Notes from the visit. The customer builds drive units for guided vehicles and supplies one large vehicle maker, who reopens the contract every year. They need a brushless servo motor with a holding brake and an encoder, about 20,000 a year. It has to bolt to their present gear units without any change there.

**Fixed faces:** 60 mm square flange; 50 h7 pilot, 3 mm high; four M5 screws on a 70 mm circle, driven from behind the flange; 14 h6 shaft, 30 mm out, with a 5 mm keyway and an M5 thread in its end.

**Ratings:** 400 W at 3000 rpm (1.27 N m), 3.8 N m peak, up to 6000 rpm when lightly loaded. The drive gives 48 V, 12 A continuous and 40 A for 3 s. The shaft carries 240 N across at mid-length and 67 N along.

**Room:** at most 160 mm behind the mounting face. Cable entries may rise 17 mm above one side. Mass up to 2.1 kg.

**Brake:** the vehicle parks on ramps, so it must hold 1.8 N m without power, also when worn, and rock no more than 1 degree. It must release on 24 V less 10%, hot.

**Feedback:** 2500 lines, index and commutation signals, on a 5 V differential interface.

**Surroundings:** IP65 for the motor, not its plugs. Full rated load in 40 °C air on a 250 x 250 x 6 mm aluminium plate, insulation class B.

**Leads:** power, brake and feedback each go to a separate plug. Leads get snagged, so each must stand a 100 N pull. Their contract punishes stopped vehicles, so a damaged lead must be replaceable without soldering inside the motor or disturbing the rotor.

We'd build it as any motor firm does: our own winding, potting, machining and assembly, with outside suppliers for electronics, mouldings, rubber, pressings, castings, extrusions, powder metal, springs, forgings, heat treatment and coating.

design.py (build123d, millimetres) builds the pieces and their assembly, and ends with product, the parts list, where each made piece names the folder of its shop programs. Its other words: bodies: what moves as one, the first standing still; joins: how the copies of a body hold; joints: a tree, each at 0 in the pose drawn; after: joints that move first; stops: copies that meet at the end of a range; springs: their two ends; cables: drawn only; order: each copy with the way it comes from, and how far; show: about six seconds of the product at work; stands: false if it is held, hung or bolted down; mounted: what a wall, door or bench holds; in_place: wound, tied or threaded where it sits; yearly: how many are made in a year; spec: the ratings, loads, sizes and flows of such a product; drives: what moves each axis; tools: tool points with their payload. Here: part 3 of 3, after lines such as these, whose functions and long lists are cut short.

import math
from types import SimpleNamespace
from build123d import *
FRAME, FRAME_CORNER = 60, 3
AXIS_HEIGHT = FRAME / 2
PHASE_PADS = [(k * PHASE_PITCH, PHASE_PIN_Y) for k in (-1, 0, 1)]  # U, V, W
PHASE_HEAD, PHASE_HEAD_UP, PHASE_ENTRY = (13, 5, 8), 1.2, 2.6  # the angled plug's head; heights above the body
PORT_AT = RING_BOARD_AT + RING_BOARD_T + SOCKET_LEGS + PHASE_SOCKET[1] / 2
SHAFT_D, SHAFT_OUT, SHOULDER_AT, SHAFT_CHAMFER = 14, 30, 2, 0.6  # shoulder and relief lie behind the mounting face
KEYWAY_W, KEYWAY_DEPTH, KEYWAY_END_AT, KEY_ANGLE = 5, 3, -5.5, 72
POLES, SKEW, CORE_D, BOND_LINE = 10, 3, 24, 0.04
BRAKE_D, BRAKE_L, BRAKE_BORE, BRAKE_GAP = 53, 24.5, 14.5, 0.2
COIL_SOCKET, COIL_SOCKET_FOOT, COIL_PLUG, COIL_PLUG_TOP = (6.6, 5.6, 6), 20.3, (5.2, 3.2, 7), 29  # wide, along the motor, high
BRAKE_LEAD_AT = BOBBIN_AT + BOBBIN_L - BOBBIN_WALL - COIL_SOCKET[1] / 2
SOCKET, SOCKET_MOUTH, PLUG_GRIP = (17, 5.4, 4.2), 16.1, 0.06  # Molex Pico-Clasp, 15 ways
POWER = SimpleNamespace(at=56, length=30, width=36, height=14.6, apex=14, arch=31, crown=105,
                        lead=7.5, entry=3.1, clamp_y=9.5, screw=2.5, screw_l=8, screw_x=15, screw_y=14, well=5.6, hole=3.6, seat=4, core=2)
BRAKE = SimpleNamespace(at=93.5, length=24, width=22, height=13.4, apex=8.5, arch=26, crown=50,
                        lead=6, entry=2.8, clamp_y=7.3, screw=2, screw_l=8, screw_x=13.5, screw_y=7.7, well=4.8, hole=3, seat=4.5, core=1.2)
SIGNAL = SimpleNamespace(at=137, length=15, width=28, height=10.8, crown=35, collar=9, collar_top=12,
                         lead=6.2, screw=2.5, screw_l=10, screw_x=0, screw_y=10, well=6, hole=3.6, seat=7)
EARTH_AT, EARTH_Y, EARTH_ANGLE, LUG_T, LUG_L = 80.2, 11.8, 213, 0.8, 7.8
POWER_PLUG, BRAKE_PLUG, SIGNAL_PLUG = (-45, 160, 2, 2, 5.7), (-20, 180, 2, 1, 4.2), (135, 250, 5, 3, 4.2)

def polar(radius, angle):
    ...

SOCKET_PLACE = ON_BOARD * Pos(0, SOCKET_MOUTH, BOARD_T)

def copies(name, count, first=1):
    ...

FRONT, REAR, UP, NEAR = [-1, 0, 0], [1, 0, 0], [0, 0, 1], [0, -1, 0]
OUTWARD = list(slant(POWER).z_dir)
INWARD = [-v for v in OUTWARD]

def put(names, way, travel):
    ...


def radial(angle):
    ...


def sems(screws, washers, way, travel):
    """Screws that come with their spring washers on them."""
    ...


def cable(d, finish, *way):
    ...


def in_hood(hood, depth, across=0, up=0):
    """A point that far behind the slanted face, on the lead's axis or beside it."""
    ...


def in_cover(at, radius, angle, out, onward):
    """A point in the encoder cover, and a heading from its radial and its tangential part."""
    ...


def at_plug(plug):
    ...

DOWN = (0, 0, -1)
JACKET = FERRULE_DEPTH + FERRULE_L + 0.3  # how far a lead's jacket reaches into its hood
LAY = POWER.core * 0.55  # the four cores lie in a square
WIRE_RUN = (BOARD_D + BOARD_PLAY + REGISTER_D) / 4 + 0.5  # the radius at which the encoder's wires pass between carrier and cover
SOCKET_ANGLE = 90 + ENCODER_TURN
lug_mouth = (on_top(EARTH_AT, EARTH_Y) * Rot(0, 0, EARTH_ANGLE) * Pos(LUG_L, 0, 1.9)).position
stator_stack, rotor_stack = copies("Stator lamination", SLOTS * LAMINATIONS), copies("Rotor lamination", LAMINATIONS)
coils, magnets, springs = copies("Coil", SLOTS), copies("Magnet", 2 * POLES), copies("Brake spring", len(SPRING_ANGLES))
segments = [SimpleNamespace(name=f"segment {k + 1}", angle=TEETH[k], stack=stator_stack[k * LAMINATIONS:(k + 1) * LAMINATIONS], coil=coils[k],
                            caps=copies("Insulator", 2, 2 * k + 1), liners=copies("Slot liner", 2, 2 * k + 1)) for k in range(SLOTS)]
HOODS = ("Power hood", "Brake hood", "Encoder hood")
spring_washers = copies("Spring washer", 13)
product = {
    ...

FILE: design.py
    # Supply rails, all from the external servo drive, which also holds the stop button's safe torque-off:
    #   48 V three-phase, 12 A (40 A for 3 s): power plug > power lead, 4 x 1.5 mm2 > phase plug > phase socket > U, V, W on the
    #     connection board > coils > star point; the earth core ends on the lug that is screwed to the body's bare metal.
    #   24 V, 0.4 A from the drive's brake relay (with its suppressor): brake plug > brake lead, 2 x 0.34 mm2 > coil plug > coil socket >
    #     brake coil. Without it the springs close the brake.
    #   5 V, 0.2 A from the drive's encoder input: encoder plug > screened lead, 7 pairs > board plug > encoder board,
    #     which returns A, B, Z, U, V, W as RS-422 pairs.
    # Each lead is made up on the bench, with clamp plate, grommet, hood and gasket threaded on, and its ferrule and plugs crimped. It is
    # plugged in from outside, with the hood slid up the jacket. The encoder's wires are also threaded through the cover before their
    # contacts go into the board plug, which is wider than the cover's hole.
    # The leads are 300 to 350 long
    "cables": [
        cable(POWER.lead, "black rubber", (in_hood(POWER, JACKET), OUTWARD), (in_hood(POWER, -6), OUTWARD), ((44.6, 0, 88), (-0.55, 0, 0.83)),
              ((32.3, 0, 118), (-0.3, 0.1, 0.95)), ((8, 38, 148), (-0.5, 1, 0)), ((-30, 98, 70), (-0.25, 0.45, -0.85)), at_plug(POWER_PLUG)),
        cable(BRAKE.lead, "black rubber", (in_hood(BRAKE, JACKET), OUTWARD), (in_hood(BRAKE, -6), OUTWARD), ((74, 0, 90.9), (-0.7, 0, 0.7)),
              ((52.2, 0, 118), (-0.55, 0.1, 0.83)), ((26, 42, 141), (-0.45, 1, -0.1)), ((-6, 112, 70), (-0.2, 0.55, -0.8)), at_plug(BRAKE_PLUG)),
        cable(SIGNAL.lead, "black rubber", ((SIGNAL.at, 0, FRAME - 2), UP), ((SIGNAL.at, 0, FRAME + SIGNAL.collar_top - 1), UP),
              ((129.2, 0, 84.9), (-0.72, 0, 0.7)), ((112, 0, 99.4), (-0.8, 0.1, 0.6)), ((92, 45, 118), (0.1, 1, 0)), ((120, 155, 62), (0.25, 0.75, -0.6)),
              at_plug(SIGNAL_PLUG)),
        *[cable(POWER.core, colour, (in_hood(POWER, JACKET, across * LAY, up * LAY), INWARD),
                ((PORT_AT - PHASE_HEAD[1] / 2, y, FRAME + PHASE_ENTRY), REAR))
          for (y, _), (across, up), colour in zip(PHASE_PADS, ((-1, -1), (-1, 1), (1, 1)), ("red plastic", "yellow plastic", "blue plastic"))],
        cable(POWER.core, "#7fae2c plastic", (in_hood(POWER, JACKET, LAY, -LAY), INWARD), (lug_mouth, (*polar(1, EARTH_ANGLE + 180), 0))),
        *[cable(BRAKE.core, colour, (in_hood(BRAKE, JACKET, y), INWARD), ((BRAKE_LEAD_AT - 3.6, y, FRAME + 2.7), REAR),
                ((BRAKE_LEAD_AT, y, AXIS_HEIGHT + COIL_PLUG_TOP), DOWN)) for y, colour in ((1, "red plastic"), (-1, "black plastic"))],
        *[cable(1.2, "grey plastic", ((SIGNAL.at + 1.3 * k, 0, FRAME - 2), DOWN),
                *[in_cover(SIGNAL.at + 1.3 * k, WIRE_RUN, angle, 0, 1) for angle in (99, 145, SOCKET_ANGLE - 12 + 11 * k)],
                ((SOCKET_PLACE * Pos(5 * k, 2, SOCKET[2] / 2)).position, radial(SOCKET_ANGLE + 180))) for k in (-1, 0, 1)],
    ],
    "order": [
        *[{"group": s.name, "steps": [
            {"put": s.stack[:1]}, *[put(lamination, REAR, 2) for lamination in s.stack[1:]], put(s.caps[0], FRONT, 8), put(s.caps[1], REAR, 8),
            *[put(liner, radial(s.angle + side * 90), 8) for liner, side in zip(s.liners, (1, -1))], {"put": [s.coil], "in_place": "wound"}]}
          for s in segments],
        {"group": "phase board", "steps": [{"put": ["Connection board-1"]}, put("Phase socket-1", REAR, 5)]},
        {"group": "stator", "steps": [
            {"put": ["@" + segments[0].name]}, *[put("@" + s.name, REAR, 55) for s in segments[1:]], put("@phase board", REAR, 8),
            {"put": ["Stator potting-1"], "in_place": "poured"}]},
        {"group": "housing", "steps": [{"put": ["Body-1"]}, put("@stator", FRONT, 80), put("Dowel-1", FRONT, 6), put("Dowel-2", REAR, 6)]},
        {"group": "rotor", "steps": [
            {"put": ["Shaft-1"]}, put("Balance ring-1", REAR, 110), *[put(lamination, REAR, 110) for lamination in rotor_stack],
            put("Balance ring-2", REAR, 70),
            *[put(magnet, radial(KEY_ANGLE + SKEW * (0.5 - k // POLES) + k * 360 / POLES), 8) for k, magnet in enumerate(magnets)],
            {"put": ["Magnet band-1"], "in_place": "wound"}, put("Hub key-1", radial(KEY_ANGLE), 8), put("Brake hub-1", REAR, 50),
            put(["Front bearing inner ring-1", "Front bearing outer ring-1"], FRONT, 55), put("Circlip-1", FRONT, 42)]},
        {"group": "lined disc", "steps": [{"put": ["Friction disc-1"]}, put("Brake lining-1", FRONT, 8), put("Brake lining-2", REAR, 4)]},
        # The disc is centred on a splined mandrel in the magnet body's bore while the plate's screws are tightened.
        {"group": "brake", "steps": [
            {"put": ["Brake body-1"]},
            {"group": "header", "steps": [{"put": ["Coil socket-1"]}, put(copies("Coil contact", 2), list(DOWN), 7)]},
            {"group": "brake winding", "steps": [{"put": ["Brake bobbin-1"]}, {"put": ["Brake coil-1"], "in_place": "wound"}, put("@header", UP, 8)]},
            put("@brake winding", FRONT, 24), {"put": ["Brake potting-1"], "in_place": "poured"},
            put(springs, FRONT, 15), put("Armature-1", FRONT, 12), put(copies("Brake spacer", 3), FRONT, 10),
            put("@lined disc", FRONT, 8), put("Brake plate-1", FRONT, 8), put(copies("Brake plate screw", 3), FRONT, 20)]},
        {"group": "rear end", "steps": [
            {"put": ["Rear shield-1"]}, put("Body O-ring-2", FRONT, 12), put("Cover O-ring-1", REAR, 6), put("@brake", FRONT, 8),
            put(copies("Brake screw", 3), FRONT, 46)]},
        *[{"group": hood.lower(), "steps": [{"put": [f"{hood}-1"]}, put(copies(f"{hood} sleeve", 2), UP, 16)]} for hood in HOODS],
        {"group": "encoder", "steps": [{"put": ["Encoder board-1"]}, put("Board socket-1", FRONT, 5)]},
        {"put": ["Flange-1"]}, put("Shaft seal-1", REAR, 20), put("Body O-ring-1", REAR, 14), put("@rotor", REAR, 55),
        put("Bearing retainer-1", REAR, 115), put(copies("Retainer screw", 3), REAR, 10), put("@housing", REAR, 130),
        *sems(copies("Housing screw", 4), spring_washers[:4], FRONT, 18),
        # The rear end slides in by hand, its flat on the lands, while a centre through its open bore holds the rotor; the shaft is turned
        # until the splines meet. Only then is the bearing pressed on, by a sleeve on its inner ring, with the drive end on an anvil.
        put("@rear end", REAR, 54), *sems(copies("Housing screw", 4, 5), spring_washers[4:8], REAR, 18),
        put(["Rear bearing inner ring-1", "Rear bearing outer ring-1"], REAR, 16), put("Wave washer-1", REAR, 8),
        put("Encoder hub-1", REAR, 8), put("Encoder magnet-1", REAR, 5), put("Encoder screen-1", REAR, 8), put("Encoder carrier-1", REAR, 10),
        put("@encoder", REAR, 8), put(copies("Board screw", 3), REAR, 18), put("Board plug-1", radial(SOCKET_ANGLE), 6), put("Encoder cover-1", REAR, 14),
        *sems(copies("Cover screw", 4), spring_washers[8:12], REAR, 24),
        put(["Power gasket-1", "Brake gasket-1", "Encoder gasket-1"], UP, 6), put(["Phase plug-1", "Coil plug-1"], UP, 14),
        put("Earth lug-1", UP, 5), *sems(["Earth screw-1"], spring_washers[12:], UP, 8),
        put(["Power ferrule-1", "Brake ferrule-1"], OUTWARD, 6), put("Encoder ferrule-1", UP, 6), put("Encoder grommet-1", UP, 6),
        *[put("@" + hood.lower(), UP, 12) for hood in HOODS],
        put([*copies("Power hood screw", 2), *copies("Brake hood screw", 2), *copies("Encoder hood screw", 2)], UP, 22),
        put(["Power grommet-1", "Brake grommet-1"], OUTWARD, 6), put(["Power clamp-1", "Brake clamp-1"], OUTWARD, 6),
        put(copies("Clamp screw", 4), OUTWARD, 11), put(["Rating label-1", "Warning label-1"], NEAR, 5),
        put(["Power plug-1", "Brake plug-1", "Encoder plug-1"], UP, 20),
    ],
    "show": [{"move": {"brake": BRAKE_GAP}, "seconds": 0.4}, {"move": {"shaft": 90}, "seconds": 0.7}, {"move": {"shaft": 180}, "seconds": 0.7},
             {"move": {"shaft": 1080}, "seconds": 2}, {"move": {"shaft": 0}, "seconds": 2}, {"move": {"brake": 0}, "seconds": 0.4}],
    "stands": False,
    "mounted": ["Flange-1"],
    "spec": {
        "grams": 1900,
        "volts": 48, "watts": 400, "ip": 65,  # the motor itself; the plugs are not sealed
        "mates": [["Flange-1", "PCD 70"], ["Shaft-1", "M5"]],
        "loads": [{"on": "Shaft-1", "newtons": 240, "way": [0, 0, -1], "at": [-SHAFT_OUT / 2, 0, AXIS_HEIGHT]},
                  {"on": "Shaft-1", "newtons": 67, "way": REAR, "at": [-SHAFT_OUT, 0, AXIS_HEIGHT]},
                  {"joint": "shaft", "newton_metres": 3.8}],
    },
}
